Subject: Small research rover for teaching labs

Hello,

We equip university robotics courses and need a small research rover that students can program and build experiments on. We expect to take 120 a year.

It works on dry floors indoors. It must turn on the spot, drive at 3 km/h or more, cross door sills 15 mm high and pass over objects 40 mm high between its wheels. It carries 2 kg of experiments on top. Ready to drive, without that payload, it may weigh 5.5 kg. Our storage bays take 420 mm of width, 350 mm of length and 250 mm of height.

These devices are fixed by our courses:
- a laser scanner, 45 mm square and 64 mm high, with two M3 threads 40 mm apart underneath; it needs a clear view over 270 degrees
- a webcam with two M3 threads 12 mm apart in its foot
- a computer board of 146 x 101 mm, with holes on 121 x 90 mm
- four infrared rangers, two looking ahead and two back, with holes 37 mm apart

It should run for 2.5 hours at an average of 45 W from a nominal 12.8 V supply on board, and also from our 18 V, 7.5 A bench adapters, which have a round four-pin plug. Experiments need four outlets of 4 A each.

Students are not gentle. They lean on the top (100 N sideways), lift the loaded rover by it (allow 130 N), press on a ranger (50 N) and set the rover down on one wheel (80 N).

We know that you have your own workshop, and outside firms for castings, mouldings, printed parts, profiles, sheet metal, finishing and electronics, besides the usual catalogue suppliers.

Please send us your proposal.

Kind regards

The designer's answer:

**Turning on the spot with 7.5 kg**

At the limits of the brief the loaded rover weighs 7.5 kg, or 74 N: 18.4 N on each wheel. Turning on the spot rules out a steered axle. That leaves two driven wheels with castors, or four driven wheels that skid.

The sill decides it. With castors, nothing pushes the two driven wheels up its edge, so even at 133 mm across they need a grip of tan 39° = 0.82, and I count on only 0.7. So all four wheels drive, and the rover skids round its turns.

Wheel size follows from the 40 mm clearance. I want the gearboxes inside the chassis, on the wheel axes. A 32 mm gearbox, a 1.4 mm floor and a screw head under it put the axle at 40 + 1.7 + 1.4 + 16 = 59 mm or more, so the wheel must be at least 118 mm across. I take a ready-glued hobby truck wheel, 133 x 76 mm, with foam in the tyre. An 80 mm wheel would also need a grip of 1.25 to climb the sill unaided; this one needs 0.82, and the rear pair helps by pushing.

To turn, the tyres must be dragged sideways. With friction of 0.7, a wheelbase of 177 and a track of 296, that takes 0.7 x 74 x 88.5 / 148 = 31 N along the floor, or 0.51 N m per wheel. One motor per side, with a belt to the second wheel, would need 1.02 N m. Four bought gearmotors avoid the belts. Each motor gives 36 mN m, which through 28:1 at 80% makes 0.8 N m rated, and 1.25 N m at the driver's current limit. Even at a friction of 1.0 the turn needs 0.73 N m.

The wheel hangs on the gearbox's 8 mm shaft, its middle 48 mm outside the outer bearing. The bearings are 16 mm apart, so 80 N on the tyre loads them with 240 and 320 N, against a static rating of 590 N. The shaft sees 80 x 48 / 50 = 77 MPa. A turned 6061 hub joins the shaft to the wheel's 14 mm hexagon.

**Pack, motors and boards in 60 mm**

128 Wh covers 45 W for 2.8 hours. A lead-acid battery of that capacity weighs about 3 kg and would break the mass limit, so I take a LiFePO4 pack of 12.8 V and 10 Ah at 1.05 kg. It measures 160 x 134 x 28 mm and lies flat between the front and rear gearmotors. The gearboxes leave 177 - 32 = 145 mm, so the pack has 5.5 mm at each end, and this fixes the wheelbase. Across the rover, the pack with the feet of its straps takes 194 mm and sets the chassis width at 200 mm. Two gearmotors end to end, 86 mm each, fit that with 25 mm between their caps.

The height adds up as 8 mm of squeezed foam pad, 28 of pack, 8.8 of the tallest socket, 1.6 of board and 8 of spacer: 54.4 mm in a clear 57.2. So the chassis is 60 mm deep. The computer no longer fits inside and goes under the top deck.

**A shell that opens**

A closed tube would have to be loaded from its ends, with the pack's fixings out of reach. I split the shell into two floor shells and two covers. Bent sheet would do for the flats, but 24 end screws would each need a threaded anchor. An extrusion in 6063 brings its own screw ports and the R30 noses. One die serves all four pieces: a floor shell is the cover's section turned over, with its nose milled down to the seam. At 480 lengths of 200 mm a year that is about 96 m of profile. The cover keeps a lip behind the nose seam, which closes the view into the gap. It does not seal, and on dry floors it need not.

The side plates carry the motors. An 80 N knock on the tyre's outer edge puts 80 x (49.5 + 38) = 7000 N mm on a motor's face. If a strip only as wide as the gearbox took it all, about 12 mm of metal would be left beside the pilot hole and a screw: 7000 / (12 x 4² / 6) = 219 MPa in 4 mm sheet, beyond 5052's yield of about 190. In 5 mm it is 140 MPa. So the plates are laser-cut from 5 mm 5052 and milled, leaving a 3.5 mm rim and a 1.5 mm spigot on which the covers rest.

**Sensors above, computer below**

The deck is 2 mm 5052, laser-cut, on four posts 52 mm long. The computer with its heat sink hangs 25.6 mm below it. That leaves 26.4 mm over the covers, and the rear power plug's hood, whose top is 23.6 mm above them, stays below the USB plugs over it. The scanner's window starts 192 mm above the floor, the webcam ends at 187 mm and the stop button at 183 mm, so nothing on the rover itself blocks the view.

Lifting by the middle of the deck gives 130 x 150 / 4 = 4875 N mm over 100 mm³, or 49 MPa. A sideways push of 100 N puts 25 N on each post: 25 x 52 / 92 = 14 MPa at the threaded end.

Each ranger sits on a 5052 plate held by a bent steel angle. The front pair hangs under the deck and the rear pair stands on it, all splayed by 25 degrees.

**Wiring and assembly**

The motor board hangs under the front cover and the power board under the rear one. The pack plugs into the power board, and its current passes out and back through a 15 A panel fuse. Four outlets and the computer's supply leave by a rear 15-way D-sub, with two contacts each. Its plug so far has only the computer's lead; those for the experiments are still to be drawn. The ranger leads, the computer's serial lead and the antenna's pigtail pass through one grommet.

The main switch sits low at the back, where nobody finds it in a hurry. So a latching stop button stands at the deck's right edge. Its contact takes 3 A and the motor feed up to 10 A, so it breaks the main switch's line instead, by two wires through a second grommet. That cuts the motor feed, and the computer and the outlets with it. Once the button is released, the motor controller must keep the drives off until it gets a new command; the software for that is not part of the model.

Each side plate gets its two motors first. The floor shells go between the plates, then the pads, the pack and its two straps. Deck and covers are joined and wired on the bench as one top. It is held 60 mm above the chassis while the motors and pack are plugged in; their leads have the slack for that. Then it comes down onto the spigots and is screwed from the sides. Hubs and wheels follow, then the antenna and the fuse.

**Against the brief**

- Size: met. 372 of 420 mm wide, 310 of 350 long, 224 of 250 high.
- Mass: met by addition, to be weighed. Pack 1.05, gearmotors 0.90, wheels 0.85, computer and sensors 0.38, the rest about 1.45: some 4.6 kg of 5.5. That overruns my own budget of 3.99 kg, and the stronger supply and any parking brake named below must together add less than 0.9 kg.
- Speed: met. 156 rpm on 133 mm tyres is 1.09 m/s, or 3.9 km/h against 3.
- Turning on the spot: met, 0.51 of 0.8 N m.
- Sill: to be tested. A wheel that climbs unaided takes 18.4 N x 42 mm = 0.77 N m, but grip on the edge is uncertain.
- Clearance: 44 mm under the strap screws on round tyres; to be tested with the payload on, since the tyres may sink by no more than 4 mm.
- Payload of 2 kg: met. 20 N is well under the lifting case.
- Scanner view: met by the rover itself; experiments taller than 32 mm must stand in the blind quarter behind the scanner.
- Running time: 2.8 hours by nominal capacity; to be tested with an aged pack. 2.5 hours take 112.5 Wh, so it falls short once 12% is lost; the pack still to be chosen must hold that much when aged.
- Adapter: met on average. 135 W against 45 W and 28 W of charging. The motor feed's 10 A peaks exceed its 7.5 A; I have yet to work out whether the pack can bridge them or the drives need a lower limit.
- Outlets: missed with all four at full load. Each one gives 4 A, but 16 A exceeds the 15 A fuse, which also feeds the rover itself, and the adapter has only 7.5 A. On the adapter they also carry 18 V, so experiments must stand that. The pack's protection board, the fuse and the whole path from the pack must carry 16 + 45 / 12.8 = 19.5 A plus the motors' peaks. Question to the buyer: on the adapter, may the outlets carry 18 V and share what the rover leaves?
- Device fixings: met. Holes 40 mm apart for the scanner, 12 for the webcam, 37 for the rangers, and on 121 x 90 for the computer.
- Lean and lift: deck and posts hold; the covers' 1.4 mm wall under the post feet is to be tested.
- Ranger: the steel angle holds, at 244 MPa when a hanging one is pressed down; the ranger's plastic ears are to be tested.
- Wheel knock: bearings and shaft hold with the load at the tyre's middle, and the side plate holds even with it at the outer edge, at 140 MPa. On that edge the outer bearing sees 80 x 86 / 16 + 80 = 510 N of its 590 and the shaft 138 MPa; how they and the nylon rim take the knock is to be tested.

One weak spot I accept: the wheels must come off to open the chassis, because most of the cover screws lie behind them. Another I do not accept: there is no parking brake, so the rover can roll on a slope when switched off. The model has no wheel chocks either, and one of the two must be added.

A third, which I do not accept either, is the supply for the outlets. The model that follows lacks the stronger one. Before release I must choose a pack, fuse, holder, plugs and wires for the current given above, and find room for them under the covers. The buyer's answer need not hold that up.

design.py (build123d, millimetres) builds the pieces and their assembly, and ends with product, the parts list, where each made piece names the folder of its shop programs. Its other words: bodies: what moves as one, the first standing still; joins: how the copies of a body hold; joints: a tree, each at 0 in the pose drawn; holds_by: the pair that keeps a setting, or hand, or load; couples: gears, screws, belts and cables; rolls: how it runs on the floor; cables: drawn only; order: each copy with the way it comes from, and how far; show: about six seconds of the product at work; along: threaded on before the wire is fixed; carries: the load of its use; yearly: how many are made in a year; spec: the ratings, loads, sizes and flows of such a product; drives: what moves each axis; tools: tool points with their payload; unit: two parts of one bought reducer or screw. Part 1 of 2:

FILE: design.py
"""V4: a skid-steered research rover. The webcam looks along -y; the robot's own left is +x."""
import math
from functools import cache

from build123d import *


# Running gear
TYRE_R = 66.5
TRACK = 296
WHEELBASE = 177
AXLE_Z = TYRE_R
CORNERS = {"front left": (1, -1), "front right": (-1, -1), "rear left": (1, 1), "rear right": (-1, 1)}

# Chassis: four lengths of one extrusion, seated on the spigots of two side plates
BODY_W = 200
BODY_Z = 76
NOSE_R = 30
NOSE_Y = 94.5
WALL = 1.4
TOP = BODY_Z + NOSE_R
CEILING = TOP - WALL
BELLY = BODY_Z - NOSE_R
FLOOR = BELLY + WALL
SEAM_GAP = 0.4
SEAM_Z = 7.8  # the nose seam, below the middle
COVER_PLAY = 0.1  # the covers are faced so much shorter than the floor
FLANGE_H = 4.5
LIP_T, LIP_H = 1.4, 3  # the cover's lip behind the nose seam
PORT_DEPTH = 4
PORT_D, PORT_CORE, PORT_SLIT, PORT_TAP, PORT_MOUTH = 5.6, 2.5, 1.25, 10, 3.6  # M3 screw ports
PORTS_Y = (11, 78.5)
NOSE_PORT_ANGLE = 39
RELIEF_L, RELIEF_W = 170, 8  # the outer port is milled away behind the panel parts
PLATE_T = 3.5
PLATE_INSET = 0.2
SPIGOT_H, SPIGOT_Y, SPIGOT_PLAY = 1.5, 111, 0.1
NOTCH_PLAY, MIDDLE_NOTCH, NOTCH_R = 0.15, 30, 3
POCKET = (136, 38, 2.5, 9)  # length, height, depth and corner
LEAD_IN, RAMP = 0.5, 30  # depth of every lead-in, and the slope of those on the side plate's rims
CLEAR = {2: 2.2, 2.5: 2.7, 3: 3.4, 4: 4.5, 5: 5.5, 6: 6.2, 8: 8.2, 12: 12.2}
PITCH = {2: 0.4, 2.5: 0.45, 3: 0.5, 4: 0.7, 5: 0.8}

# Panel parts, in one row on each cover
PANEL_Y = 83
LAMP_X = 75
INLET_X, INLET_D, INLET_SCREWS = -57, 10, 17.5
INLET_FLANGE = 5.5
DSUB_PITCH = 25  # D-sub, shell size E
DSUB_CUT = (19, 10.4, 2.5)
DSUB_H = 6
SWITCH_X, FUSE_X, ANTENNA_X, JACK_X = -75, -50, 57, 75
SMA_D, SMA_PITCH, SMA_HOLE, SMA_L, SMA_GRIP = 6.35, 0.706, 6.5, 9.5, 5  # RP-SMA, 1/4-36 UNS
SWITCH_PIVOT, SWITCH_THROW = 6, 9
GROMMET_AT, GROMMET_D = (76, 38), 10
LAMP_LUGS, INLET_LUGS, SWITCH_LUGS, FUSE_LUGS = 2.5, 4, 4.7, 6  # pitches

# Gearmotor, along z from its mounting face
GEAR_X = BODY_W / 2 - SPIGOT_H
GEAR_D, GEAR_L = 32, 39
MOTOR_D, MOTOR_L, CAP_L = 30, 38, 9
PILOT_D, PILOT_H = 19, 4
GEAR_PCD, GEAR_CLOCK, GEAR_TAP = 26, 22, 7
SHAFT_D, SHAFT_L, SHAFT_FLAT, COLLAR_H = 8, 17, 3.5, 5.5
BEARING_D, BEARING_W, BEARING_SPAN = 16, 5, 16  # two 688, C0 590 N; 80 N on a tyre loads them with 320 and 240 N
STAGE_1, STAGE_2 = 5.6, 5
MOTOR_LEAD_D, MOTOR_LEAD_PITCH, MOTOR_LEAD_R, MOTOR_LEAD_RISE = 3.6, 4, 16, 8  # the leads leave the cap toward the nose, so many degrees upward

# Hub
HUB_D, HUB_L = 17, 24
HEX_AF, HEX_L = 14, 8  # 14 mm hobby wheel hexagon
HUB_BORE_L, HUB_DRILL_L = 12.5, 13.5
SET_SCREW_Z = 7
HUB_X = GEAR_X + COLLAR_H

# Rim, along z from the tyre's middle plane
RIM_R, RIM_WALL = 39.5, 1.5
RIM_IN, RIM_OUT = -34, 30
RIM_BORE = (37.7, 38.3)
WELL_R = (14, 8.5)
WEB_IN = HUB_X + HUB_L - TRACK / 2
WEB_OUT = WEB_IN + 3
BOSS_END = WEB_IN - 7.5
HEX_PLAY = 0.2
BEAD_Z, BEAD_R, BEAD_RIB = 25, 42, 1.4
RIBS, RIB_ROOT, RIB_TIP = 6, 1.5, 0.8

# Tyre: (radius, z) of half its section, and its lugs as (across, around)
TYRE_WALL = 1.5
LUG_H, LUG_SINK = 3.2, 1
CROWN_DROP, SHOULDER_Z = 4, 34.5
SIDEWALL = ((57, 36.6), (51, 38), (46.5, 37.2), (RIM_R, 34))
PITCHES, TREAD_PHASE = 13, 10
SIDE_RINGS, SIDE_RING_R = ((57, 36.6), (46.5, 37.2)), 0.6
STUD = ((-1.8, -4.3), (1.8, -4.3), (3.3, 5), (-3.3, 5))
STUD_SINK = ((-0.6, -2.5), (0.6, -2.5), (1.4, 3.2), (-1.4, 3.2))
L_LUG = ((1.4, -22.3), (8, -22.3), (10.3, -12.5), (12.1, -10.8), (14.4, -11.2), (15.1, -13), (17.7, -13.2), (18.7, -8.3), (6, -1.5))
L_SINK = ((3.7, -20.5), (6.5, -20.5), (8.7, -11.6), (11.5, -9), (16, -9.6), (16.2, -8.9), (7.2, -4.2))
Z_LUG = ((34, -9), (20.5, 3.6), (17.7, 3.6), (16.4, -0.5), (10.5, 4), (12.4, 13.7), (15, 14.7), (28, 5.5), (29.5, 10), (34, 8.5))
Z_SINK = ((32.2, -4.9), (21.2, 5.4), (16.4, 5.4), (15.4, 2.6), (12.5, 4.8), (13.9, 12.3), (14.8, 12.7), (29, 2.7), (30.8, 7.6), (32.2, 7.2))
BAR_LUG = ((33.5, -18.5), (22.3, -11.3), (23, -8.6), (34, -15.3))

# Battery
BATTERY = (160, 134, 28)
PAD, PAD_CORNER = (150, 36, 12), 3
PAD_SQUEEZE = 4  # leaves the pack 2.7 above the floor's screw ports
BATTERY_Z = FLOOR + PAD[2] - PAD_SQUEEZE
STRAP_Y, STRAP_W, STRAP_T, STRAP_R = 36, 22, 2, 2
STRAP_IN, STRAP_END, STRAP_HOLE_X = 81, 97, 91.5
STRAP_H = BATTERY_Z + BATTERY[2] - FLOOR

# Boards: they hang from the covers, parts downward
BOARD_T, SPACER_L = 1.6, 8
BOARD_BACK = CEILING - SPACER_L
BOARD_FACE = BOARD_BACK - BOARD_T
BOARD_HOLE, BOARD_CORNER = 3.2, 3
MOTOR_BOARD, MOTOR_BOARD_Y = (130, 56), -42
MOTOR_BOARD_HOLES = ((-40, -37), (21, -54), (-61, -20), (48, -20))
POWER_BOARD, POWER_BOARD_Y = (130, 50), 45
POWER_BOARD_HOLES = ((-59, 26), (59, 26), (-59, 64), (59, 64))
# Sockets: place on the board's edge, and the way that the mouth faces
MOTOR_SOCKETS = {"front left": (36, -70, 0, -1), "front right": (-36, -70, 0, -1), "rear left": (65, -55, 1, 0), "rear right": (-65, -55, -1, 0)}
SIGNAL_SOCKETS = {"spare": (0, -70, 0, -1), "deck": (65, -28.75, 1, 0), "motor link": (-3.75, -14, 0, 1), "power link": (3.75, 20, 0, -1), "panel": (37.5, 20, 0, -1)}
POWER_SOCKETS = {"motor feed": (-30, -14, 0, 1), "power feed": (-30, 20, 0, -1), "adapter": (-46, 20, 0, -1), "battery": (-65, 51.5, -1, 0), "fuse": (-28, 70, 0, 1), "charge": (46.5, 70, 0, 1)}
OUTLET_SOCKET, THERMISTOR_SOCKET = (24, 70, 0, 1), (-65, 38.5, -1, 0)
OUTLET_WAYS = ("OUT0", "GND", "OUT1", "GND", "OUT2", "GND", "PC", "OUT3", "OUT0", "GND", "OUT1", "GND", "OUT2", None, "PC", "OUT3")
# Each signal pin-out has a plug of its own: JST XH of 2 ways (thermistor), 5 (link), 6 (panel), 8 (motors) and 9 (deck), and JST PH of 8 (spare lines)
XH_PITCH, PH_PITCH = 2.5, 2
XH = {ways: (XH_PITCH * (ways - 1) + 4.9, 11.5, 6.1, 3) for ways in (2, 5, 6, 8, 9)}  # width, depth on the board, height, plug beyond the edge
PH = (17.9, 7.6, 4.8, 2)
XT30 = (10.2, 13, 5.2, 9)
MICRO_FIT = (28.2, 10, 8.8, 8)
XT30_PINS, MICRO_FIT_PEGS = (1.9, 2, 5, 11.2), (3, 2, 16.7, 4.63)  # hole, count, pitch, distance from the edge

# Deck
POST_D, POST_L = 10, 52
POST_X, POST_Y = 75, 65
POST_TAP_L, POST_CORE_L = 12, 15
DECK_W, DECK_L, DECK_T, DECK_CORNER = 185, 150, 2, 10
POINT_X, POINT_R = 50, 45
SPLAY = 25
DECK_UNDER = TOP + POST_L
DECK_TOP = DECK_UNDER + DECK_T
CABLE_HOLE, CABLE_HOLE_D = (55.5, 57.5), 13
SIDE_HOLE, SIDE_HOLE_D = (78.5, 1), 7.5
CENTRE_HOLE_D = 5
STOP_AT, STOP_D, STOP_BACK, STOP_LUGS = (-82, 27), 16, 24, 5  # stop button: place, bush, depth below the deck's top and pitch of its lugs
SPARE_HOLE_D = 3
SPARE_HOLES = ((88, 48), (88, 38.5), (88, 16), (88, -14), (82, -11), (70, 50), (73, -40), (70, -49), (42, 32), (38, 35), (42, -31), (38.5, -35), (7.5, 50), (20, 15.5), (24, -11),
               (7, -16), (18, -32), (24, -60), (18.5, -70))
TIE_Y, TIE_LOOP, TIE_BASE = 76, (6, 7), 1.2

# Computer, 3.5-inch format
PC = (146, 101)
PC_HOLES = (121, 90)
PC_FACE = DECK_UNDER - SPACER_L - BOARD_T
PC_USB_X, PC_NET_X, PC_AUX_X, PC_ANTENNA_X, PC_POWER_X = -40, -22, 17, 29, 42
PC_PORT_OUT = 53

# Scanner
SCANNER_Y = -55
SCANNER_W, SCANNER_BASE_H, SCANNER_SEAM_Z = 45, 32.5, 5
WINDOW_D, WINDOW_H = (39.5, 37.5), 26
SCANNER_CAP_D, SCANNER_CAP_H = 38, 5.5
SCANNER_SCREWS = 40
SCANNER_BOARD_Z, SPINDLE_Z, SCANNER_BEARINGS_Z = 8, 18, (26, 30)
SCANNER_LEAD_X, SCANNER_LEAD_Z, SCANNER_GLAND = 2.3, 10, 5

# Webcam, about the middle of its face
CAM_Y, CAM_Z = -103, DECK_TOP + 14
CAM = (95, 26, 7)
LENS_D, LENS_L = 25, 8
CAM_SCREW_X, CAM_SCREW_Y, CAM_TAP, CAM_FOOT = 6, -86.5, 7, (20, 11)

# Rangers: x along the bracket, y the way that it looks, z away from the deck
RANGER_AT = {1: (33, 83.5), -1: (31, 81.5)}  # rear and front; the front pair leaves 15 across for the adapter's plug
RANGER_Z = 12
RANGER_PITCH, RANGER_EAR = 37, 1.5
RANGER_PLATE = (43, 16, 2.5)
RANGER_PLATE_Z = 1.5
RANGER_PLUG = (6.5, -11.5)
ANGLE_W, ANGLE_T, ANGLE_R, ANGLE_H, ANGLE_FOOT = 36, 1, 1, 9, 9
FOOT_HOLE = (14.5, -5.4)
ANGLE_SCREWS_X, ANGLE_SCREW_Z = (-14, -9.5, 9.5, 14), 6

UP = (Align.CENTER, Align.CENTER, Align.MIN)
DOWN = (Align.CENTER, Align.CENTER, Align.MAX)
BOTH = (1, -1)
CUT = Mode.SUBTRACT


def polar(r, angle):
    return r * math.cos(math.radians(angle)), r * math.sin(math.radians(angle))


def outline(points):
    """A closed polygon, as a face whose normal points up."""
    area = sum(a[0] * b[1] - b[0] * a[1] for a, b in zip(points, [*points[1:], points[0]]))
    return Face(Wire.make_polygon(points if area > 0 else points[::-1]))


def turned(*points):
    """A solid of revolution about z through (radius, z)."""
    return Solid.revolve(Plane.XZ * outline(points), 360, Axis.Z)


def rod(d, z0, z1, x=0, y=0):
    return Solid.make_cylinder(d / 2, abs(z1 - z0), Plane((x, y, min(z0, z1))))


def block(w, l, z0, z1, x=0, y=0):
    return Solid.make_box(w, l, abs(z1 - z0), Plane((x - w / 2, y - l / 2, min(z0, z1))))


def drill_tip(d):
    return d / 2 / math.tan(math.radians(70))


def d_shape(w, h, r):
    """The outline of a D-sub shell, with flanks at 10 degrees."""
    lean = h / 2 * math.tan(math.radians(10))
    face = outline(((-w / 2 - lean, h / 2), (-w / 2 + lean, -h / 2), (w / 2 - lean, -h / 2), (w / 2 + lean, h / 2)))
    return face.fillet_2d(r, face.vertices())


# ---------------------------------------------------------------- chassis

def ports(level):
    """Screw ports of a cover (level 1) or a floor shell (-1): y, z and the way that their slit opens."""
    y, z = polar(NOSE_R - PORT_DEPTH, level * NOSE_PORT_ANGLE)
    return [*((flat, level * (NOSE_R - PORT_DEPTH), -90 * level) for flat in PORTS_Y), (NOSE_Y + y, z, 180 + level * NOSE_PORT_ANGLE)]


def nose_band(r0, r1, z0, z1):
    with BuildSketch() as band:
        with Locations((NOSE_Y, 0)):
            Circle(r1)
            Circle(r0, mode=CUT)
        with Locations((NOSE_Y, (z0 + z1) / 2)):
            Rectangle(2 * r1, abs(z1 - z0), align=(Align.MIN, Align.CENTER), mode=Mode.INTERSECT)
    return band.sketch


@cache
def shell_section(level):
    """The one section of the die, as it lies in a cover (level 1) or, turned over, in a floor shell (-1)."""
    inner, edge = NOSE_R - WALL, SEAM_GAP / 2 - SEAM_Z
    lip = inner - SEAM_GAP - LIP_T
    bands = [nose_band(r0, r1, level * z0, level * z1) for r0, r1, z0, z1 in
             ((inner, NOSE_R, edge, NOSE_R + 1), (lip, inner + WALL / 2, edge, edge + LIP_H), (lip, lip + LIP_T, edge - LIP_H, edge + LIP_H))]
    with BuildSketch() as section:
        add(bands)
        with Locations((SEAM_GAP / 2, level * NOSE_R)):
            corner = (Align.MIN, Align.MAX if level > 0 else Align.MIN)
            Rectangle(NOSE_Y - SEAM_GAP / 2, WALL, align=corner)
            Rectangle(WALL, FLANGE_H, align=corner)
        for y, z, way in ports(level):
            with Locations(Location((y, z), way)):
                Circle(PORT_D / 2)
                Rectangle(PORT_DEPTH - WALL / 2, PORT_D, align=(Align.MAX, Align.CENTER))
                Circle(PORT_CORE / 2, mode=CUT)
                Rectangle(PORT_D / 2, PORT_SLIT, align=(Align.MIN, Align.CENTER), mode=CUT)
    return section.sketch


def shell_length(level):
    return BODY_W - COVER_PLAY if level > 0 else BODY_W


def shell(level, side):
    """A length of extrusion with its ports countersunk and tapped at both ends; its nose points to side * y."""
    half = shell_length(level) / 2
    thread_room = turned((0, 0), (PORT_MOUTH / 2, 0), (1.5, PORT_MOUTH / 2 - 1.5), (1.5, PORT_TAP), (0, PORT_TAP))
    with BuildPart() as part:
        with BuildSketch(Plane(origin=(0, 0, 0), x_dir=(0, side, 0), z_dir=(side, 0, 0))):
            add(shell_section(level))
        extrude(amount=half, both=True)
        with Locations([Pos(end * half, side * y, z) * Rot(0, -90 * end, 0) for end in BOTH for y, z, _ in ports(level)]):
            add(thread_room, mode=CUT)
    return part.part


def cover_holes(side):
    """Round holes of the front (-1) or the rear cover (1): x, y, diameter."""
    posts = [(s * POST_X, side * POST_Y, CLEAR[5]) for s in BOTH]
    board = [(x, y, CLEAR[3]) for x, y in (POWER_BOARD_HOLES if side > 0 else MOTOR_BOARD_HOLES)]
    row = [(s * DSUB_PITCH / 2, CLEAR[3]) for s in BOTH]
    if side < 0:
        row += [(INLET_X, INLET_D + 0.4), *((s * LAMP_X, CLEAR[6]) for s in BOTH), *((INLET_X + s * INLET_SCREWS / 2, CLEAR[2]) for s in BOTH)]
    else:
        row += [(SWITCH_X, CLEAR[6]), (FUSE_X, CLEAR[12]), (ANTENNA_X, SMA_HOLE), (JACK_X, CLEAR[8])]
        board += [(s * GROMMET_AT[0], GROMMET_AT[1], GROMMET_D) for s in BOTH]
    return [*posts, *board, *((x, side * PANEL_Y, d) for x, d in row)]


def cover(side):
    with BuildPart() as part:
        add(shell(1, side))
        inside = Plane.XY.offset(NOSE_R - WALL)
        with BuildSketch(inside):
            with Locations((0, side * PORTS_Y[1])):
                SlotOverall(RELIEF_L, RELIEF_W)
        extrude(amount=-2 * PORT_DEPTH, mode=CUT)
        with BuildSketch(inside):
            for x, y, d in cover_holes(side):
                with Locations((x, y)):
                    Circle(d / 2)
            with Locations((0, side * PANEL_Y)):
                add(d_shape(*DSUB_CUT))
        extrude(amount=WALL, mode=CUT)
    return part.part


def make_front_cover():
    return cover(-1)


def make_rear_cover():
    return cover(1)


FLOOR_EDGE = -SEAM_Z - SEAM_GAP / 2


def make_floor_shell():
    """The extrusion turned over, with its nose milled down to the seam."""
    with BuildPart() as part:
        add(shell(-1, 1))
        split(bisect_by=Plane.XY.offset(FLOOR_EDGE), keep=Keep.BOTTOM)
        with Locations([(s * STRAP_HOLE_X, STRAP_Y, -NOSE_R) for s in BOTH]):
            Cylinder(CLEAR[3] / 2, WALL, align=UP, mode=CUT)
    return part.part


SEATS = [(s * WHEELBASE / 2, AXLE_Z - BODY_Z) for s in BOTH]
SEAT_D = PILOT_D + 0.15


def port_holes(level, side):
    return [(side * y, z) for y, z, _ in ports(level)]


def gear_holes(side):
    bolts = [polar(GEAR_PCD / 2, GEAR_CLOCK + 90 * k) for k in range(4)]
    return [(side * (WHEELBASE / 2 - y), AXLE_Z - BODY_Z + z) for y, z in bolts]


PLATE_HOLES = [p for side in BOTH for p in (*port_holes(1, side), *port_holes(-1, side), *gear_holes(side))]


def side_plate_outline():
    with BuildSketch() as sketch:
        SlotCenterToCenter(2 * NOSE_Y, 2 * (NOSE_R - PLATE_INSET))
    return sketch.sketch


SPIGOT_R = NOSE_R - WALL - SPIGOT_PLAY


def spigot_blank():
    """It fills the shells' ends, short of their nose ports."""
    with BuildSketch() as sketch:
        SlotCenterToCenter(2 * NOSE_Y, 2 * SPIGOT_R)
        Rectangle(2 * SPIGOT_Y, 2 * NOSE_R, mode=Mode.INTERSECT)
    return sketch.sketch


def spigot_outline():
    """Its notches take the other ports from above and below, and the outer ones place each shell along y."""
    blank, notch = spigot_blank(), PORT_D + 2 * NOTCH_PLAY
    with BuildSketch() as sketch:
        add(blank)
        with GridLocations(2 * PORTS_Y[1], 2 * NOSE_R, 2, 2):
            SlotCenterToCenter(2 * PORT_DEPTH, notch, rotation=90, mode=CUT)
        with GridLocations(0, 2 * NOSE_R, 1, 2):
            RectangleRounded(MIDDLE_NOTCH, 2 * (PORT_DEPTH + NOTCH_R + 1), NOTCH_R, mode=CUT)
        fillet([v for v in sketch.vertices() if abs(abs(v.X) - SPIGOT_Y) < 0.01 or abs(v.Y) > SPIGOT_R - 0.01 and abs(v.X) < NOSE_Y - 1], 1)
    return sketch.sketch


def pocket_outline():
    with BuildSketch() as sketch:
        RectangleRounded(POCKET[0], POCKET[1], POCKET[3])
    return sketch.sketch


def make_side_plate():
    """The shells' ends bear on z = 0, and the gearmotors on the spigot's face."""
    flange, spigot, pocket, whole = side_plate_outline(), spigot_outline(), pocket_outline(), PLATE_T + SPIGOT_H
    ramp = LEAD_IN * math.tan(math.radians(RAMP))
    with BuildPart() as part:
        for sketch, top, bottom in ((flange, PLATE_T, 0), (spigot, 0, -SPIGOT_H)):
            extrude(Pos(0, 0, top) * sketch, top - bottom, dir=(0, 0, -1))
            face = part.faces().sort_by(Axis.Z)[0]
            chamfer(face.edges(), ramp, LEAD_IN, reference=face)
        extrude(Pos(0, 0, -SPIGOT_H) * pocket, POCKET[2], dir=(0, 0, 1), mode=CUT)
        with Locations((0, 0, -SPIGOT_H)):
            with Locations(PLATE_HOLES):
                Cylinder(CLEAR[3] / 2, whole, align=UP, mode=CUT)
            with Locations(SEATS):
                Cylinder(SEAT_D / 2, whole, align=UP, mode=CUT)
                Cone(SEAT_D / 2 + ramp, SEAT_D / 2, LEAD_IN, align=UP, mode=CUT)
    return part.part


def make_battery_strap():
    with BuildPart() as part:
        with BuildSketch(Plane.XZ) as section:
            out, top = STRAP_IN + STRAP_T, STRAP_H + STRAP_T
            half = ((out, top), (out, STRAP_T), (STRAP_END, STRAP_T), (STRAP_END, 0), (STRAP_IN, 0), (STRAP_IN, STRAP_H))
            add(outline([*half, *((-x, z) for x, z in half[::-1])]))
            for corners, r in ((((out, STRAP_T), (STRAP_IN, STRAP_H)), STRAP_R), (((out, top), (STRAP_IN, 0)), STRAP_R + STRAP_T)):
                fillet([v for v in section.vertices() if any(math.dist((abs(v.X), v.Y), c) < 0.01 for c in corners)], r)
        extrude(amount=STRAP_W / 2, both=True)
        with GridLocations(2 * STRAP_HOLE_X, 0, 2, 1):
            Cylinder(CLEAR[3] / 2, STRAP_T, align=UP, mode=CUT)
    return part.part


def make_battery_pad():
    with BuildPart() as part:
        with BuildSketch():
            RectangleRounded(PAD[0], PAD[1], PAD_CORNER)
        extrude(amount=PAD[2])
    return part.part


def board(size, centre_y, holes, sockets):
    """A bare board, with the holes for its power pins and pegs. It hangs turned over about y, so its x runs against the robot's."""
    with BuildPart() as part:
        with BuildSketch():
            RectangleRounded(*size, BOARD_CORNER)
            with Locations([(-x, y - centre_y) for x, y in holes]):
                Circle(BOARD_HOLE / 2, mode=CUT)
            for (x, y, fx, fy), (d, count, pitch, behind) in sockets:
                with Locations((behind * fx - x, y - centre_y - behind * fy)), GridLocations(pitch, pitch, count if fy else 1, count if fx else 1):
                    Circle(d / 2, mode=CUT)
        extrude(amount=BOARD_T)
    return part.part


def make_motor_board():
    return board(MOTOR_BOARD, MOTOR_BOARD_Y, MOTOR_BOARD_HOLES, [(POWER_SOCKETS["motor feed"], XT30_PINS)])


def make_power_board():
    sockets = [(place, XT30_PINS) for name, place in POWER_SOCKETS.items() if name != "motor feed"]
    return board(POWER_BOARD, POWER_BOARD_Y, POWER_BOARD_HOLES, [*sockets, (OUTLET_SOCKET, MICRO_FIT_PEGS)])


# ---------------------------------------------------------------- hub

def make_hub():
    r, bore = HUB_D / 2, SHAFT_D / 2
    pilot = bore - 0.1
    with BuildPart() as part:
        add(turned((bore + LEAD_IN, 0), (r - LEAD_IN, 0), (r, LEAD_IN), (r, HUB_L - 2), (r - 2, HUB_L), (2.3, HUB_L), (2, HUB_L - 0.3),
                   (2, HUB_DRILL_L + drill_tip(2 * pilot - 4)), (pilot, HUB_DRILL_L), (pilot, HUB_BORE_L), (bore, HUB_BORE_L), (bore, LEAD_IN)))
        with BuildSketch(Plane.XY.offset(HUB_L - HEX_L)):
            Circle(HUB_D)
            RegularPolygon(HEX_AF / 2, 6, major_radius=False, mode=CUT)
        extrude(amount=HEX_L, mode=CUT)
        with BuildSketch(Plane.YZ):
            with Locations((0, SET_SCREW_Z)):
                Circle(2)
        extrude(amount=r, mode=CUT)
    return part.part


# ---------------------------------------------------------------- bought: the wheel

WELL = ((WELL_R[1], WEB_OUT), (WELL_R[0], RIM_OUT - 2), (WELL_R[0] + 2, RIM_OUT))
BOSS_R = WELL_R[1] + 1.7


def make_rim():
    face_in = RIM_OUT - RIM_WALL
    bead_ribs = [p for z in (BEAD_Z, BEAD_RIB - BEAD_Z) for p in ((RIM_R, z), (BEAD_R, z - 0.1), (BEAD_R, z - BEAD_RIB + 0.1), (RIM_R, z - BEAD_RIB))]
    with BuildPart() as ribs:
        with BuildSketch(Plane.YZ):
            add(outline(((-RIB_TIP / 2, RIM_IN), (RIB_TIP / 2, RIM_IN), (RIB_ROOT / 2 + 0.25, RIM_OUT), (-RIB_ROOT / 2 - 0.25, RIM_OUT))))
        extrude(amount=RIM_R)
        with BuildSketch(Plane.XZ):
            add(outline(((BOSS_R - 1, BOSS_END + 1.5), (BOSS_R + 2, BOSS_END + 1.5), (26, 8), (32, 8), (36, RIM_IN + 3), (RIM_R - 0.6, RIM_IN + 3), (RIM_R - 0.6, face_in + 0.5),
                         (WELL_R[0] + 1.4, face_in + 0.5), (BOSS_R - 1, WEB_OUT))))
        extrude(amount=RIB_ROOT, both=True, mode=Mode.INTERSECT)
    with BuildPart() as part:
        add(turned((CLEAR[4] / 2, WEB_OUT), *WELL, (RIM_R - 0.8, RIM_OUT), (RIM_R, RIM_OUT - 0.8), *bead_ribs, (RIM_R, RIM_IN), (RIM_BORE[1], RIM_IN),
                   (RIM_BORE[0], face_in), (WELL_R[0] + RIM_WALL + 0.6, face_in), (BOSS_R, WEB_OUT - 1), (BOSS_R - 0.2, BOSS_END), (CLEAR[4] / 2, BOSS_END)))
        with PolarLocations(0, RIBS):
            add(ribs.part)
        with BuildSketch(Plane.XY.offset(BOSS_END)):
            RegularPolygon((HEX_AF + HEX_PLAY) / 2, 6, major_radius=False)
        extrude(amount=WEB_IN - BOSS_END, mode=CUT)
        add(turned((0, BOSS_END), (8.4, BOSS_END), (7, BOSS_END + 1.4), (0, BOSS_END + 1.4)), mode=CUT)
    return part.part


def crown(depth):
    """The arc across the tread, so far under the tops of the lugs."""
    r = TYRE_R - depth
    return (r - CROWN_DROP, -SHOULDER_Z), (r, 0), (r - CROWN_DROP, SHOULDER_Z)


def under_crown(depth):
    """All that lies inside that arc, as a solid of revolution."""
    a, b, c = crown(depth)
    with BuildPart() as part:
        with BuildSketch(Plane.XZ):
            with BuildLine():
                ThreePointArc(a, b, c)
                Polyline(c, (0, c[1]), (0, a[1]), a)
            make_face()
        revolve(axis=Axis.Z)
    return part.part


def tyre_outside():
    """Half-width chain of the sidewall, from the shoulder to the bead."""
    return (crown(LUG_H)[2], *SIDEWALL)


def tyre_inside():
    r = TYRE_R - LUG_H - TYRE_WALL
    return (r, 0), (r - CROWN_DROP + 0.2, SHOULDER_Z - 0.7), (51, 38 - TYRE_WALL), (46.8, 37.2 - TYRE_WALL), (BEAD_R, 33.2), (BEAD_R, BEAD_Z), (RIM_R, BEAD_Z)


@cache
def carcass():
    out, inn = tyre_outside(), tyre_inside()
    with BuildPart() as part:
        with BuildSketch(Plane.XZ):
            with BuildLine():
                ThreePointArc(*crown(LUG_H))
                ThreePointArc((inn[1][0], -inn[1][1]), inn[0], inn[1])
                for s in BOTH:
                    o, i = [(r, s * z) for r, z in out], [(r, s * z) for r, z in inn]
                    Line(o[0], o[1])
                    ThreePointArc(o[1], o[2], o[3])
                    Polyline(o[3], o[4], i[6], i[5], i[4], i[3])
                    ThreePointArc(i[3], i[2], i[1])
            make_face()
            with Locations([(r, s * (z - SIDE_RING_R / 4)) for r, z in SIDE_RINGS for s in BOTH]):
                Circle(SIDE_RING_R)
        revolve(axis=Axis.Z)
    return part.part


@cache
def lug(shape, sink, s):
    """One lug on the x axis, on side s of the tread. Its top leans with the crown."""
    (u0, u1), (v0, v1) = ((min(values), max(values)) for values in zip(*shape))
    middle, fall = (v0 + v1) / 2, CROWN_DROP / SHOULDER_Z ** 2
    lean, r = math.degrees(math.atan(fall * (u0 + u1))), TYRE_R + fall * max(u0 * u1, 0)
    waist, way = TYRE_R - LUG_H / 2 - fall * ((u0 + u1) / 2) ** 2, Vector(10, 0)
    prism = lambda points: Solid.extrude((Plane.YZ.offset(waist) * outline([(v - middle, s * u) for u, v in points])).translate(-way), 2 * way)
    top = lambda depth: Rot(0, -s * lean, 0) * Rot(0, 0, 180) * rod(2 * (r - depth) * math.cos(math.radians(lean)), -60, 60)
    solid = prism(shape) & top(0)
    return (solid - (prism(sink) - top(LUG_SINK)) if sink else solid).solid()


@cache
def tread_lugs():
    """Seven lugs to a pitch."""
    root, lugs = under_crown(LUG_H + 0.6), []
    for shape, sink, sides in ((STUD, STUD_SINK, (1,)), (L_LUG, L_SINK, BOTH), (Z_LUG, Z_SINK, BOTH), (BAR_LUG, None, BOTH)):
        around = [v for _, v in shape]
        for k in range(PITCHES):
            angle = 360 * k / PITCHES + math.degrees((min(around) + max(around)) / 2 / TYRE_R)
            lugs += [(lug(shape, sink, s).rotate(Axis.Z, angle) - root).solid() for s in sides]
    return lugs


@cache
def make_tyre():
    body, lugs = carcass(), tread_lugs()
    with BuildPart() as part:
        add([body, *lugs])
    return part.part


def insert_section():
    """A band under the tread, on a web that stands on the rim."""
    r = tyre_inside()[0][0]
    with BuildSketch() as sketch:
        with BuildLine():
            ThreePointArc((r - 3.3, -30.5), (r - 0.1, 0), (r - 3.3, 30.5))
            for s in BOTH:
                Polyline((r - 3.3, s * 30.5), (r - 5, s * 32), (r - 8, s * 32), (r - 9, s * 30.5), (r - 9.6, s * 11), (r - 13, s * 7.5), (RIM_R + 1.5, s * 7), (RIM_R + 0.2, s * 5.5), (RIM_R, 0))
        make_face()
    return sketch.sketch


def make_tyre_insert():
    section = insert_section()
    with BuildPart() as part:
        with BuildSketch(Plane.XZ):
            add(section)
        revolve(axis=Axis.Z)
    return part.part


# ---------------------------------------------------------------- deck

def make_post():
    r, core = POST_D / 2, (5 - PITCH[5]) / 2
    end = ((0, POST_CORE_L + drill_tip(2 * core)), (core, POST_CORE_L), (core, POST_TAP_L), (2.5, POST_TAP_L), (2.5, 0.3), (2.8, 0), (r - 0.3, 0), (r, 0.3))
    with BuildPart() as part:
        add(turned(*end, *((x, POST_L - z) for x, z in end[::-1])))
    return part.part


def ranger_place(sx, sy):
    """The frame of a ranger's bracket: the rear ones stand on the deck, the front ones hang under it."""
    look = Vector(sx * math.sin(math.radians(SPLAY)), sy * math.cos(math.radians(SPLAY)), 0)
    away = Vector(0, 0, sy)
    return Plane(origin=(sx * RANGER_AT[sy][0], sy * RANGER_AT[sy][1], DECK_TOP if sy > 0 else DECK_UNDER), x_dir=look.cross(away), z_dir=away).location


def foot_holes(sx, sy):
    return [tuple((ranger_place(sx, sy) * Pos(s * FOOT_HOLE[0], FOOT_HOLE[1])).position)[:2] for s in BOTH]


def four(x, y):
    return [(sx * x, sy * y) for sx, sy in CORNERS.values()]


PC_SCREWS = four(PC_HOLES[0] / 2, PC_HOLES[1] / 2)
SCANNER_HOLES = [(s * SCANNER_SCREWS / 2, SCANNER_Y) for s in BOTH]
CAM_HOLES = [(s * CAM_SCREW_X, CAM_SCREW_Y) for s in BOTH]


def deck_outline():
    tip = DECK_L / 2 + POINT_X * math.tan(math.radians(SPLAY))
    half = ((DECK_W / 2, DECK_L / 2), (POINT_X, DECK_L / 2), (0, tip), (-POINT_X, DECK_L / 2), (-DECK_W / 2, DECK_L / 2))
    holes = {CLEAR[5]: four(POST_X, POST_Y), CABLE_HOLE_D: four(*CABLE_HOLE), SIDE_HOLE_D: [(s * SIDE_HOLE[0], SIDE_HOLE[1]) for s in BOTH],
             CENTRE_HOLE_D: [(0, 0)], STOP_D + 0.2: [STOP_AT], SPARE_HOLE_D: [(s * x, y) for s in BOTH for x, y in SPARE_HOLES],
             CLEAR[3]: [*PC_SCREWS, *SCANNER_HOLES, *CAM_HOLES, (0, TIE_Y)], CLEAR[2.5]: [p for c in CORNERS.values() for p in foot_holes(*c)]}
    with BuildSketch() as sketch:
        add(outline([*half, *((-x, -y) for x, y in half)]))
        for x, r in ((DECK_W / 2, DECK_CORNER), (POINT_X, DECK_CORNER), (0, POINT_R)):
            fillet([v for v in sketch.vertices() if abs(abs(v.X) - x) < 0.01 and abs(v.Y) > DECK_L / 2 - 0.01], r)
        for d, places in holes.items():
            with Locations(places):
                Circle(d / 2, mode=CUT)
    return sketch.sketch


def make_deck():
    sketch = deck_outline()
    with BuildPart() as part:
        extrude(sketch, DECK_T)
    return part.part


def make_ranger_angle():
    with BuildPart() as part:
        with BuildSketch(Plane.YZ) as section:
            add(outline(((0, 0), (0, ANGLE_H), (-ANGLE_T, ANGLE_H), (-ANGLE_T, ANGLE_T), (-ANGLE_FOOT, ANGLE_T), (-ANGLE_FOOT, 0))))
            fillet(section.vertices().sort_by_distance((-ANGLE_T, ANGLE_T))[0], ANGLE_R)
            fillet(section.vertices().sort_by_distance((0, 0))[0], ANGLE_R + ANGLE_T)
        extrude(amount=ANGLE_W / 2, both=True)
        with Locations([(s * FOOT_HOLE[0], FOOT_HOLE[1]) for s in BOTH]):
            Cylinder(CLEAR[2.5] / 2, ANGLE_T, align=UP, mode=CUT)
        with BuildSketch(Plane.XZ):
            with Locations([(x, ANGLE_SCREW_Z) for x in ANGLE_SCREWS_X]):
                Circle(CLEAR[2] / 2)
        extrude(amount=ANGLE_T, mode=CUT)
    return part.part


def ranger_plate_outline():
    with BuildSketch() as sketch:
        with Locations((0, RANGER_PLATE_Z + RANGER_PLATE[1] / 2)):
            RectangleRounded(RANGER_PLATE[0], RANGER_PLATE[1], 1)
        with Locations([(s * RANGER_PITCH / 2, RANGER_Z) for s in BOTH]):
            Circle(CLEAR[2.5] / 2, mode=CUT)
    return sketch.sketch


def make_ranger_plate():
    sketch = ranger_plate_outline()
    with BuildPart() as part:
        extrude(sketch, RANGER_PLATE[2])
        with Locations([(x, ANGLE_SCREW_Z) for x in ANGLE_SCREWS_X]):
            Cylinder(1, RANGER_PLATE[2], align=UP, mode=CUT)
    return part.part


# ---------------------------------------------------------------- bought: the gearmotor

OUTPUT_BEARINGS_Z = (PILOT_H - BEARING_W, PILOT_H - BEARING_W - BEARING_SPAN)
GEARS_Z = OUTPUT_BEARINGS_Z[1]
STAGE_2_Z, STAGE_1_Z = GEARS_Z - 0.4, GEARS_Z - 8.8
MOTOR_FRONT, MOTOR_BACK = -GEAR_L, -GEAR_L - MOTOR_L
ROTOR_BEARINGS_Z = (MOTOR_FRONT - 3.5, MOTOR_BACK + 0.5)
STACK = (MOTOR_FRONT - 9, MOTOR_BACK + 9)


def make_gearbox_case():
    r, seat, (outer, inner) = GEAR_D / 2, BEARING_D / 2, OUTPUT_BEARINGS_Z
    with BuildPart() as part:
        add(turned((seat, PILOT_H), (PILOT_D / 2 - 0.3, PILOT_H), (PILOT_D / 2, PILOT_H - 0.3), (PILOT_D / 2, 0), (r - 0.4, 0), (r, -0.4), (r, -GEAR_L), (4, -GEAR_L), (4, 3 - GEAR_L),
                   (12.5, 3 - GEAR_L), (12.5, inner), (seat, inner), (seat, inner + BEARING_W), (seat - 1, inner + BEARING_W), (seat - 1, outer), (seat, outer)))
        with PolarLocations(GEAR_PCD / 2, 4):
            Cylinder(1.5, GEAR_TAP, align=DOWN, mode=CUT)
    return part.part


def planet_stage(z, sun_d):
    """A carrier with three planets under it, whose teeth are left plain."""
    planet_d = 12.2 - sun_d / 2 - 0.2
    with BuildPart() as part:
        add(rod(23, z, z - 3))
        with PolarLocations(12.2 - planet_d / 2, 3):
            add([rod(3, z - 3, z - 3.3), rod(planet_d, z - 3.3, z - 8)])
    return part.part


def make_gearbox_output():
    stage, r = planet_stage(STAGE_2_Z, 6), SHAFT_D / 2 - 0.005
    collar = SHAFT_D / 2 + 1
    with BuildPart() as part:
        add(stage)
        add(turned((0, STAGE_2_Z), (collar, STAGE_2_Z), (collar, GEARS_Z - 0.05), (r, GEARS_Z - 0.05), (r, PILOT_H + 0.05), (collar, PILOT_H + 0.05), (collar, COLLAR_H), (r, COLLAR_H),
                   (r, SHAFT_L - 0.4), (r - 0.4, SHAFT_L), (0, SHAFT_L)))
        add(block(2, SHAFT_D, COLLAR_H + 3, SHAFT_L, x=SHAFT_FLAT + 1), mode=CUT)
    return part.part


def make_gearbox_carrier():
    stage = planet_stage(STAGE_1_Z, 4.4)
    with BuildPart() as part:
        add([stage, rod(6, STAGE_1_Z, STAGE_2_Z - 3.2)])
    return part.part


def bearing(bore, outside, width):
    a, b = bore / 2, outside / 2
    ring = (b - a) * 0.3
    with BuildPart() as part:
        add(turned((a, 0), (a + ring, 0), (a + ring, 0.3), (b - ring, 0.3), (b - ring, 0), (b, 0), (b, width), (b - ring, width), (b - ring, width - 0.3), (a + ring, width - 0.3), (a + ring, width), (a, width)))
    return part.part


def make_output_bearing():
    return bearing(SHAFT_D + 0.03, BEARING_D, BEARING_W)


def make_rotor_bearing():
    return bearing(3.03, 7, 3)


def make_motor_can():
    r = MOTOR_D / 2
    with BuildPart() as part:
        add(turned((2.5, MOTOR_FRONT), (r, MOTOR_FRONT), (r, MOTOR_BACK), (2.5, MOTOR_BACK), (2.5, MOTOR_BACK + 0.5), (3.5, MOTOR_BACK + 0.5), (3.5, MOTOR_BACK + 3.5), (5, MOTOR_BACK + 3.5),
                   (5, MOTOR_BACK + 1.5), (r - 1, MOTOR_BACK + 1.5), (r - 1, MOTOR_FRONT - 1.5), (5, MOTOR_FRONT - 1.5), (5, MOTOR_FRONT - 3.5), (3.5, MOTOR_FRONT - 3.5), (3.5, MOTOR_FRONT - 0.5), (2.5, MOTOR_FRONT - 0.5)))
    return part.part


def make_motor_stator():
    with BuildPart() as part:
        with BuildSketch(Plane.XY.offset(STACK[1])):
            Circle(MOTOR_D / 2 - 1)
            Circle(MOTOR_D / 2 - 3, mode=CUT)
            with PolarLocations(9, 6):
                Rectangle(7, 5)
            Circle(6.4, mode=CUT)
        extrude(amount=STACK[0] - STACK[1])
        with PolarLocations(9.4, 6):
            add(block(3.8, 7.6, STACK[0] + 3, STACK[1] - 3))
    return part.part


def make_motor_rotor():
    with BuildPart() as part:
        add([rod(3, STAGE_1_Z - 3.2, MOTOR_BACK - 3), rod(4.4, STAGE_1_Z - 3.2, STAGE_1_Z - 9.2), rod(12, *STACK), rod(10, MOTOR_BACK - 0.5, MOTOR_BACK - 3),
             rod(4.2, ROTOR_BEARINGS_Z[0] - 0.05, ROTOR_BEARINGS_Z[1] + 3.05)])
    return part.part


def make_hall_board():
    with BuildPart() as part:
        add(rod(MOTOR_D - 3, MOTOR_BACK - 4, MOTOR_BACK - 5))
        with PolarLocations(6.5, 3):
            add(block(1.5, 4, MOTOR_BACK - 4, MOTOR_BACK - 1))
    return part.part


def make_motor_cap():
    r, end = MOTOR_D / 2, MOTOR_BACK - CAP_L
    with BuildPart() as part:
        add(turned((r, MOTOR_BACK), (r, end + 2), (r - 1, end + 1), (3.5, end + 1), (3, end), (0, end), (0, end + 2.2), (r - 2.5, end + 2.2), (r - 2.5, MOTOR_BACK - 5), (r - 1.5, MOTOR_BACK - 5), (r - 1.5, MOTOR_BACK)))
        with BuildSketch(Plane.YZ.offset(MOTOR_LEAD_R)):  # the boss that grips the two leads
            with Locations((0, MOTOR_BACK - CAP_L / 2)):
                SlotCenterToCenter(MOTOR_LEAD_PITCH, MOTOR_LEAD_D + 1.2)
        extrude(amount=r - 1.5 - MOTOR_LEAD_R)
    return part.part


# ---------------------------------------------------------------- bought: electrics of the chassis

def make_battery():
    with BuildPart() as part:
        Box(*BATTERY, align=UP)
        fillet(part.edges().filter_by(Axis.X), 10)
        chamfer(part.faces().filter_by(Plane.YZ).edges(), 1)
    return part.part


def socket(width, depth, height, plug):
    """A side-entry socket with its keyed plug in it; the board's edge is at y = 0."""
    with BuildPart() as part:
        add([block(width, depth, 0, height, y=-depth / 2), block(width - 1.6, plug, 0.7, height - 0.7, y=plug / 2), block(2, plug, height - 0.7, height, y=plug / 2)])
    return part.part


def lugs(z, pitch, count=2):
    return [block(0.8, 2.4, z, z - 3.5, x=pitch * (k - (count - 1) / 2)) for k in range(count)]


def make_lamp_bezel():
    with BuildPart() as part:
        add(turned((0, -9), (3, -9), (3, 0), (3.9, 0), (3.9, 1), (3.2, 1.8), (2, 1.8), (2, 0), (0, 0)))
        add(lugs(-9, LAMP_LUGS))
    return part.part


def make_lamp_lens():
    with BuildPart() as part:
        Cylinder(2, 4.4, align=UP)
        fillet(part.edges().sort_by(Axis.Z)[-1], 1.8)
    return part.part


def make_adapter_socket():
    with BuildPart() as part:
        with BuildSketch():
            SlotOverall(INLET_SCREWS + 6.5, INLET_D + 2)
        extrude(amount=-INLET_FLANGE)
        add([rod(INLET_D, -10, WALL + 0.4), *lugs(-10, INLET_LUGS)])
        add(turned((3.6, -4), (4.4, -4), (4.4, 3), (3.6, 3)), mode=CUT)
        add([*(rod(1.5, -4, 3, x, y) for x, y in four(1.8, 1.3)), block(1.4, 1.4, -4, 3, y=3.2), *(rod(2, -INLET_FLANGE, 0, s * INLET_SCREWS / 2) for s in BOTH)], mode=CUT)
    return part.part


DSUB_PINS = [(2.3 * (k - 2) + (0.55 if row else -0.55), 2 * row) for row in (-1, 0, 1) for k in range(5)]


def dsub(male):
    """15-way D-sub of shell size E; its flange bears on z = 0 from below."""
    with BuildPart() as part:
        with BuildSketch():
            RectangleRounded(30.8, 12.5, 1)
        extrude(amount=-1)
        extrude(d_shape(18, 10, 2), -6)
        add([block(12, 5, -6, -9), *(rod(5, -1, -4, s * DSUB_PITCH / 2) for s in BOTH)])
        add([rod(3, 0, -4, s * DSUB_PITCH / 2) for s in BOTH], mode=CUT)
        if male:
            extrude(d_shape(17.2, 9.1, 2.6), DSUB_H)
            extrude(d_shape(16.4, 8.3, 2.2), DSUB_H, mode=CUT)
            add([rod(0.8, 0, DSUB_H - 1, x, y) for x, y in DSUB_PINS])
            with Locations([(x, s * 5.2, DSUB_H - 2.2) for x in (-4, 0, 4) for s in BOTH]):  # earthing dimples
                Sphere(0.95, mode=CUT)
        else:
            extrude(d_shape(16.2, 8.1, 2.2), DSUB_H)
            add([rod(1, 1, DSUB_H, x, y) for x, y in DSUB_PINS], mode=CUT)
    return part.part


JACK_POST_H = DSUB_H - WALL
HOOD, HOOD_EAR, HOOD_NECK = (33, 16, 19), 8.5, (9, 14, 13)  # low right-angle hood; its neck's diameter, reach and height


def make_jack_post():
    with BuildPart() as part:
        with BuildSketch():
            RegularPolygon(2.4, 6, major_radius=False, rotation=30)
        extrude(amount=JACK_POST_H)
        add(rod(3, 0, -5))
        add(rod(3, 0.6, JACK_POST_H), mode=CUT)
    return part.part


def make_power_plug():
    """Its lead leaves to the rear, and its top stays under the computer's USB plugs."""
    with BuildPart() as part:
        for width, height in ((HOOD[0], HOOD_EAR), (DSUB_PITCH - 6.4, HOOD[2])):
            with BuildSketch():
                RectangleRounded(width, HOOD[1], 2)
            extrude(amount=height)
        chamfer(part.faces().sort_by(Axis.Z)[-1].edges(), 1.5)
        with Locations((0, 0, HOOD_NECK[2])):
            Cylinder(HOOD_NECK[0] / 2, HOOD_NECK[1], rotation=(-90, 0, 0), align=UP)
        extrude(d_shape(17.2, 9.1, 2.6), 0.3 - JACK_POST_H)
        extrude(d_shape(16.3, 8.2, 2.2), -JACK_POST_H, mode=CUT)
        add([rod(CLEAR[3], 0, HOOD_EAR, s * DSUB_PITCH / 2) for s in BOTH], mode=CUT)
    return part.part


def make_antenna_socket():
    """A bulkhead jack whose hexagon bears on z = 0 from below; its pigtail leaves downward."""
    with BuildPart() as part:
        with BuildSketch():
            RegularPolygon(4, 6, major_radius=False)
        extrude(amount=-2)
        add([rod(SMA_D, 0, SMA_L), rod(4, -2, -SMA_L)])
    return part.part


def make_antenna():
    with BuildPart() as part:
        add(turned((SMA_D / 2, 0), (4.5, 0), (4.5, 9), (3.5, 33), (2.5, 34), (0, 34), (0, SMA_GRIP), (SMA_D / 2, SMA_GRIP)))
    return part.part


def make_switch_body():
    with BuildPart() as part:
        add([block(13, 8, 0, -10), rod(6, 0, SWITCH_PIVOT + 1), *lugs(-10, SWITCH_LUGS)])
        add(rod(4.2, 3, SWITCH_PIVOT + 1), mode=CUT)
    return part.part


def make_switch_lever():
    with BuildPart() as part:
        Sphere(2.05)
        add(turned((0, 0), (1.1, 0), (1.5, 9), (1, 10), (0, 10)))
    return part.part


def make_stop_button():
    """Its collar bears on z = 0 from above."""
    with BuildPart() as part:
        add(turned((0, -STOP_BACK), (7.5, -STOP_BACK), (7.5, -7), (STOP_D / 2, -7), (STOP_D / 2, 0), (10, 0), (10, 4), (7, 6), (7, 11), (15, 13), (15, 18), (12, 23), (0, 23)))
        add(lugs(-STOP_BACK, STOP_LUGS))
    return part.part


def make_fuse_holder():
    with BuildPart() as part:
        add(turned((0, -13), (5, -13), (5, -9), (6, -9), (6, 0), (7.5, 0), (7.5, 2.5), (6.5, 2.5), (6.5, 7), (4.5, 7), (4.5, 1), (2.7, 1), (2.7, -11), (0, -11)))
        add(lugs(-13, FUSE_LUGS))
    return part.part


def make_fuse():
    with BuildPart() as part:
        add([rod(5.2, 0, 5), rod(4.8, 5, 15), rod(5.2, 15, 20)])
    return part.part


def make_fuse_cap():
    with BuildPart() as part:
        add(turned((2.7, 2), (4.5, 2), (4.5, 7), (6.5, 7), (6.5, 11.5), (6, 12), (0, 12), (0, 9), (2.7, 9)))
        add(block(1.2, 14, 11, 12), mode=CUT)
    return part.part


def make_charge_jack():
    with BuildPart() as part:
        add(turned((0, -13), (3.25, -13), (3.25, -8), (4, -8), (4, 0), (5, 0), (5, 2), (2.85, 2), (2.85, -7), (1, -7), (1, 0.5), (0, 0.5)))
    return part.part

def make_grommet():
    r = GROMMET_D / 2
    with BuildPart() as part:
        add(turned((3.5, 1.5), (r + 0.5, 1.5), (r + 1.5, 0.6), (r + 1.5, 0), (r, 0), (r, -WALL), (r + 0.7, -WALL), (r - 0.2, -WALL - 1.5), (3.5, -WALL - 1.5)))
    return part.part


def make_lead_tie():
    """Drawn tight round the five deck leads and the pigtail, it bears on the grommet from below when they are pulled."""
    with BuildPart() as part:
        add([rod(7.6, 0, -2.5), block(4, 4.5, 0, -3.5, x=5.2)])
        add(rod(5.5, 0, -3.5), mode=CUT)
    return part.part


def make_spacer():
    with BuildPart() as part:
        with BuildSketch():
            RegularPolygon(2.75, 6, major_radius=False)
            Circle(1.5, mode=CUT)
        extrude(amount=SPACER_L)
    return part.part


# ---------------------------------------------------------------- bought: computer and sensors

def make_computer_board():
    """Parts hang below z = 0: memory, drive, radio card, USB socket and serial header."""
    with BuildPart() as part:
        add([block(*PC, 0, BOARD_T), block(30, 68, 0, -5, x=-50), block(30, 51, 0, -4, x=48, y=-12), block(27, 16, 0, -4, x=48, y=25),
             block(14, 14, 0, -6.5, y=7 - PC[1] / 2), block(8, 12, 0, -7, x=PC[0] / 2 - 4)])
        add([rod(BOARD_HOLE, 0, BOARD_T, x, y) for x, y in PC_SCREWS], mode=CUT)
    return part.part


def make_computer_heat_sink():
    with BuildPart() as part:
        add(block(58, 48, 0, -4, y=2))
        with GridLocations(4.7, 0, 13, 1):
            add(block(1.4, 48, -4, -16, y=2))
    return part.part


def make_computer_ports():
    """USB, network, scanner supply, antenna and supply sockets along the rear edge."""
    with BuildPart() as part:
        add(block(96, 6, 0, -1, y=PC_PORT_OUT - 6))
        for x, w, h in ((PC_USB_X, 14, 7), (PC_NET_X, 16, 13.5), (0, 14, 15), (PC_AUX_X, 8, 9), (PC_ANTENNA_X, 9, 9), (PC_POWER_X, 10, 9)):
            add(block(w, 18, 0, -h, x=x, y=PC_PORT_OUT - 9))
        add([block(12, 10, z, z - 4.5, x=x, y=PC_PORT_OUT - 5) for x, z in ((PC_USB_X, -1.3), (0, -1.5), (0, -9))], mode=CUT)
        with Locations((PC_ANTENNA_X, PC_PORT_OUT, -4.5)):
            Cylinder(SMA_D / 2, SMA_GRIP, rotation=(-90, 0, 0), align=UP)
    return part.part


def make_scanner_base():
    corner = SCANNER_W / 2 - 3.2
    with BuildPart() as part:
        with BuildSketch():
            RectangleRounded(SCANNER_W, SCANNER_W, 3)
        extrude(amount=SCANNER_BASE_H)
        chamfer(part.faces().sort_by(Axis.Z)[-1].edges(), 1.5)
        add(block(29, 1, SCANNER_BASE_H - 16, SCANNER_BASE_H - 8, y=-SCANNER_W / 2), mode=CUT)
        add([block(0.8, 32, SCANNER_SEAM_Z + 3, SCANNER_BASE_H - 6, x=s * SCANNER_W / 2) for s in BOTH], mode=CUT)  # label fields
        with BuildSketch(Plane.XY.offset(SCANNER_SEAM_Z)):  # the seam of its bottom cover
            Rectangle(SCANNER_W, SCANNER_W)
            RectangleRounded(SCANNER_W - 0.6, SCANNER_W - 0.6, 2.7, mode=CUT)
        extrude(amount=0.4, mode=CUT)
        for x, y in four(corner, corner):
            add(rod(5, SCANNER_BASE_H - 2, SCANNER_BASE_H, x, y), mode=CUT)
            add(rod(3.6, SCANNER_BASE_H - 2, SCANNER_BASE_H - 0.6, x, y))
            add([block(w, l, SCANNER_BASE_H - 1.4, SCANNER_BASE_H, x, y) for w, l in ((2, 0.5), (0.5, 2))], mode=CUT)
        add(turned((4, SPINDLE_Z), (15, SPINDLE_Z), (15, SCANNER_BASE_H), (4, SCANNER_BASE_H)), mode=CUT)  # motor room round the hollow shaft
        add(block(38, 38, SCANNER_BOARD_Z, SPINDLE_Z - 2), mode=CUT)  # board room
        add([rod(4, SPINDLE_Z - 2, SCANNER_BASE_H), *(rod(3, 0, 6, s * SCANNER_SCREWS / 2) for s in BOTH)], mode=CUT)
        with BuildSketch(Plane.XZ.offset(-SCANNER_W / 2)):
            with Locations((0, SCANNER_LEAD_Z)):
                SlotOverall(13, 8)
        extrude(amount=-SCANNER_GLAND)
    return part.part


def make_scanner_window():
    a, b = WINDOW_D[0] / 2, WINDOW_D[1] / 2
    with BuildPart() as part:
        add(turned((a - 1.5, 0), (a, 0), (b, WINDOW_H), (b - 1.5, WINDOW_H)))
    return part.part


def make_scanner_cap():
    with BuildPart() as part:
        Cylinder(SCANNER_CAP_D / 2, SCANNER_CAP_H, align=UP)
        fillet(part.edges().sort_by(Axis.Z)[-1], 0.8)
        add(block(10, 4, SCANNER_CAP_H - 1.5, SCANNER_CAP_H, y=SCANNER_CAP_D / 2 - 2), mode=CUT)
    return part.part


def make_scanner_lamp():
    with BuildPart() as part:
        add(block(10, 4, SCANNER_CAP_H - 1.5, SCANNER_CAP_H + 0.4, y=SCANNER_CAP_D / 2 - 2))
        Cylinder(SCANNER_CAP_D / 2, SCANNER_CAP_H + 1, align=UP, mode=Mode.INTERSECT)
    return part.part


def make_scanner_board():
    with BuildPart() as part:
        add([block(37.8, 37.8, 0, 1.2), block(12, 12, 1.2, 2.6, x=-9), block(8, 8, 1.2, 2.6, x=10, y=8), rod(5.6, 1.2, 6)])
    return part.part


def make_scanner_stator():
    with BuildPart() as part:
        with BuildSketch():
            Circle(6)
            with PolarLocations(7.5, 9):
                Rectangle(4.6, 3)
            Circle(4, mode=CUT)
        extrude(amount=5)
    return part.part


MIRROR = Plane(origin=(0, 0, SCANNER_BASE_H + WINDOW_H / 2), x_dir=(1, 0, 0), z_dir=(0, -1, 1))


def make_scanner_rotor():
    """The drum: a magnet bell with the encoder's slots in its skirt, two bearing seats, and a seat at 45 degrees for the mirror."""
    low, hub, top = SPINDLE_Z + 0.5, SCANNER_BEARINGS_Z[0], SCANNER_BASE_H + WINDOW_H - 1
    with BuildPart() as part:
        add(turned((12, low), (13, low), (13, top), (11.5, top), (11.5, SCANNER_BASE_H + 1), (5.3, SCANNER_BASE_H + 1), (5.3, SCANNER_BASE_H), (6.015, SCANNER_BASE_H),
                   (6.015, hub), (10.3, hub), (10.3, low + 1.5), (12, low + 1.5)))
        with PolarLocations(12.5, 24):
            add(block(2, 1.5, low, low + 1.2), mode=CUT)
        split(bisect_by=MIRROR, keep=Keep.BOTTOM)
    return part.part


def make_scanner_mirror():
    with BuildPart() as part:
        with BuildSketch():
            Ellipse(12.5, 16.5)
        extrude(amount=1)
    return part.part


def make_webcam_body():
    """x across, y backward from its face, z up."""
    w, h, t = CAM
    foot = DECK_TOP - CAM_Z
    with BuildPart() as part:
        for y0, y1, inset in ((0, 2.2, 0), (2.2, 3, 0.6), (3, 4.8, 0), (4.8, 5.6, 0.6), (5.6, t, 0)):
            with BuildSketch(Plane.XZ.offset(-y0)):
                RectangleRounded(w - 2 * inset, h - 2 * inset, 3 - inset)
            extrude(amount=y0 - y1)
        chamfer(part.faces().sort_by(Axis.Y)[0].edges(), 0.8)
        with BuildSketch(Plane.XZ.offset(-t)):
            RectangleRounded(w - 12, h - 5, 4)
        with BuildSketch(Plane.XZ.offset(-t - 10)):
            with Locations((0, -4)):
                RectangleRounded(36, 10, 4)
        loft()
        add(block(*CAM_FOOT, foot, foot + CAM_TAP + 1.5, y=CAM_SCREW_Y - CAM_Y))
        add([rod(3, foot, foot + CAM_TAP, s * CAM_SCREW_X, CAM_SCREW_Y - CAM_Y) for s in BOTH], mode=CUT)
    return part.part


def make_webcam_face():
    """One of the two brushed plates, with its microphone slot and bevelled edges."""
    with BuildPart() as part:
        with BuildSketch(Plane.XZ) as sketch:
            with Locations((26, 0)):
                Rectangle(36, 19.5)
            fillet(sketch.vertices().group_by(Axis.X)[-1], 3)
            Circle(LENS_D / 2 - 1, mode=CUT)
            with Locations((19.5, 0)):
                SlotOverall(8.5, 1.2, mode=CUT)
        extrude(amount=0.6)
        chamfer(part.faces().sort_by(Axis.Y)[0].edges(), 0.4)
    return part.part


def make_webcam_ring():
    r = LENS_D / 2
    with BuildPart() as part:
        add(turned((7, 0), (r - 1.5, 0), (r - 1.5, 1), (r, 1), (r, LENS_L - 1.5), (r - 1.5, LENS_L), (7.8, LENS_L), (7, LENS_L - 1.2)))
    return part.part


def make_webcam_lens():
    with BuildPart() as part:
        add(turned((0, 0), (7, 0), (7, LENS_L - 1.6), (5.5, LENS_L - 1.6), (3, LENS_L - 3.5), (2.2, LENS_L - 3), (0, LENS_L - 2.6)))
    return part.part
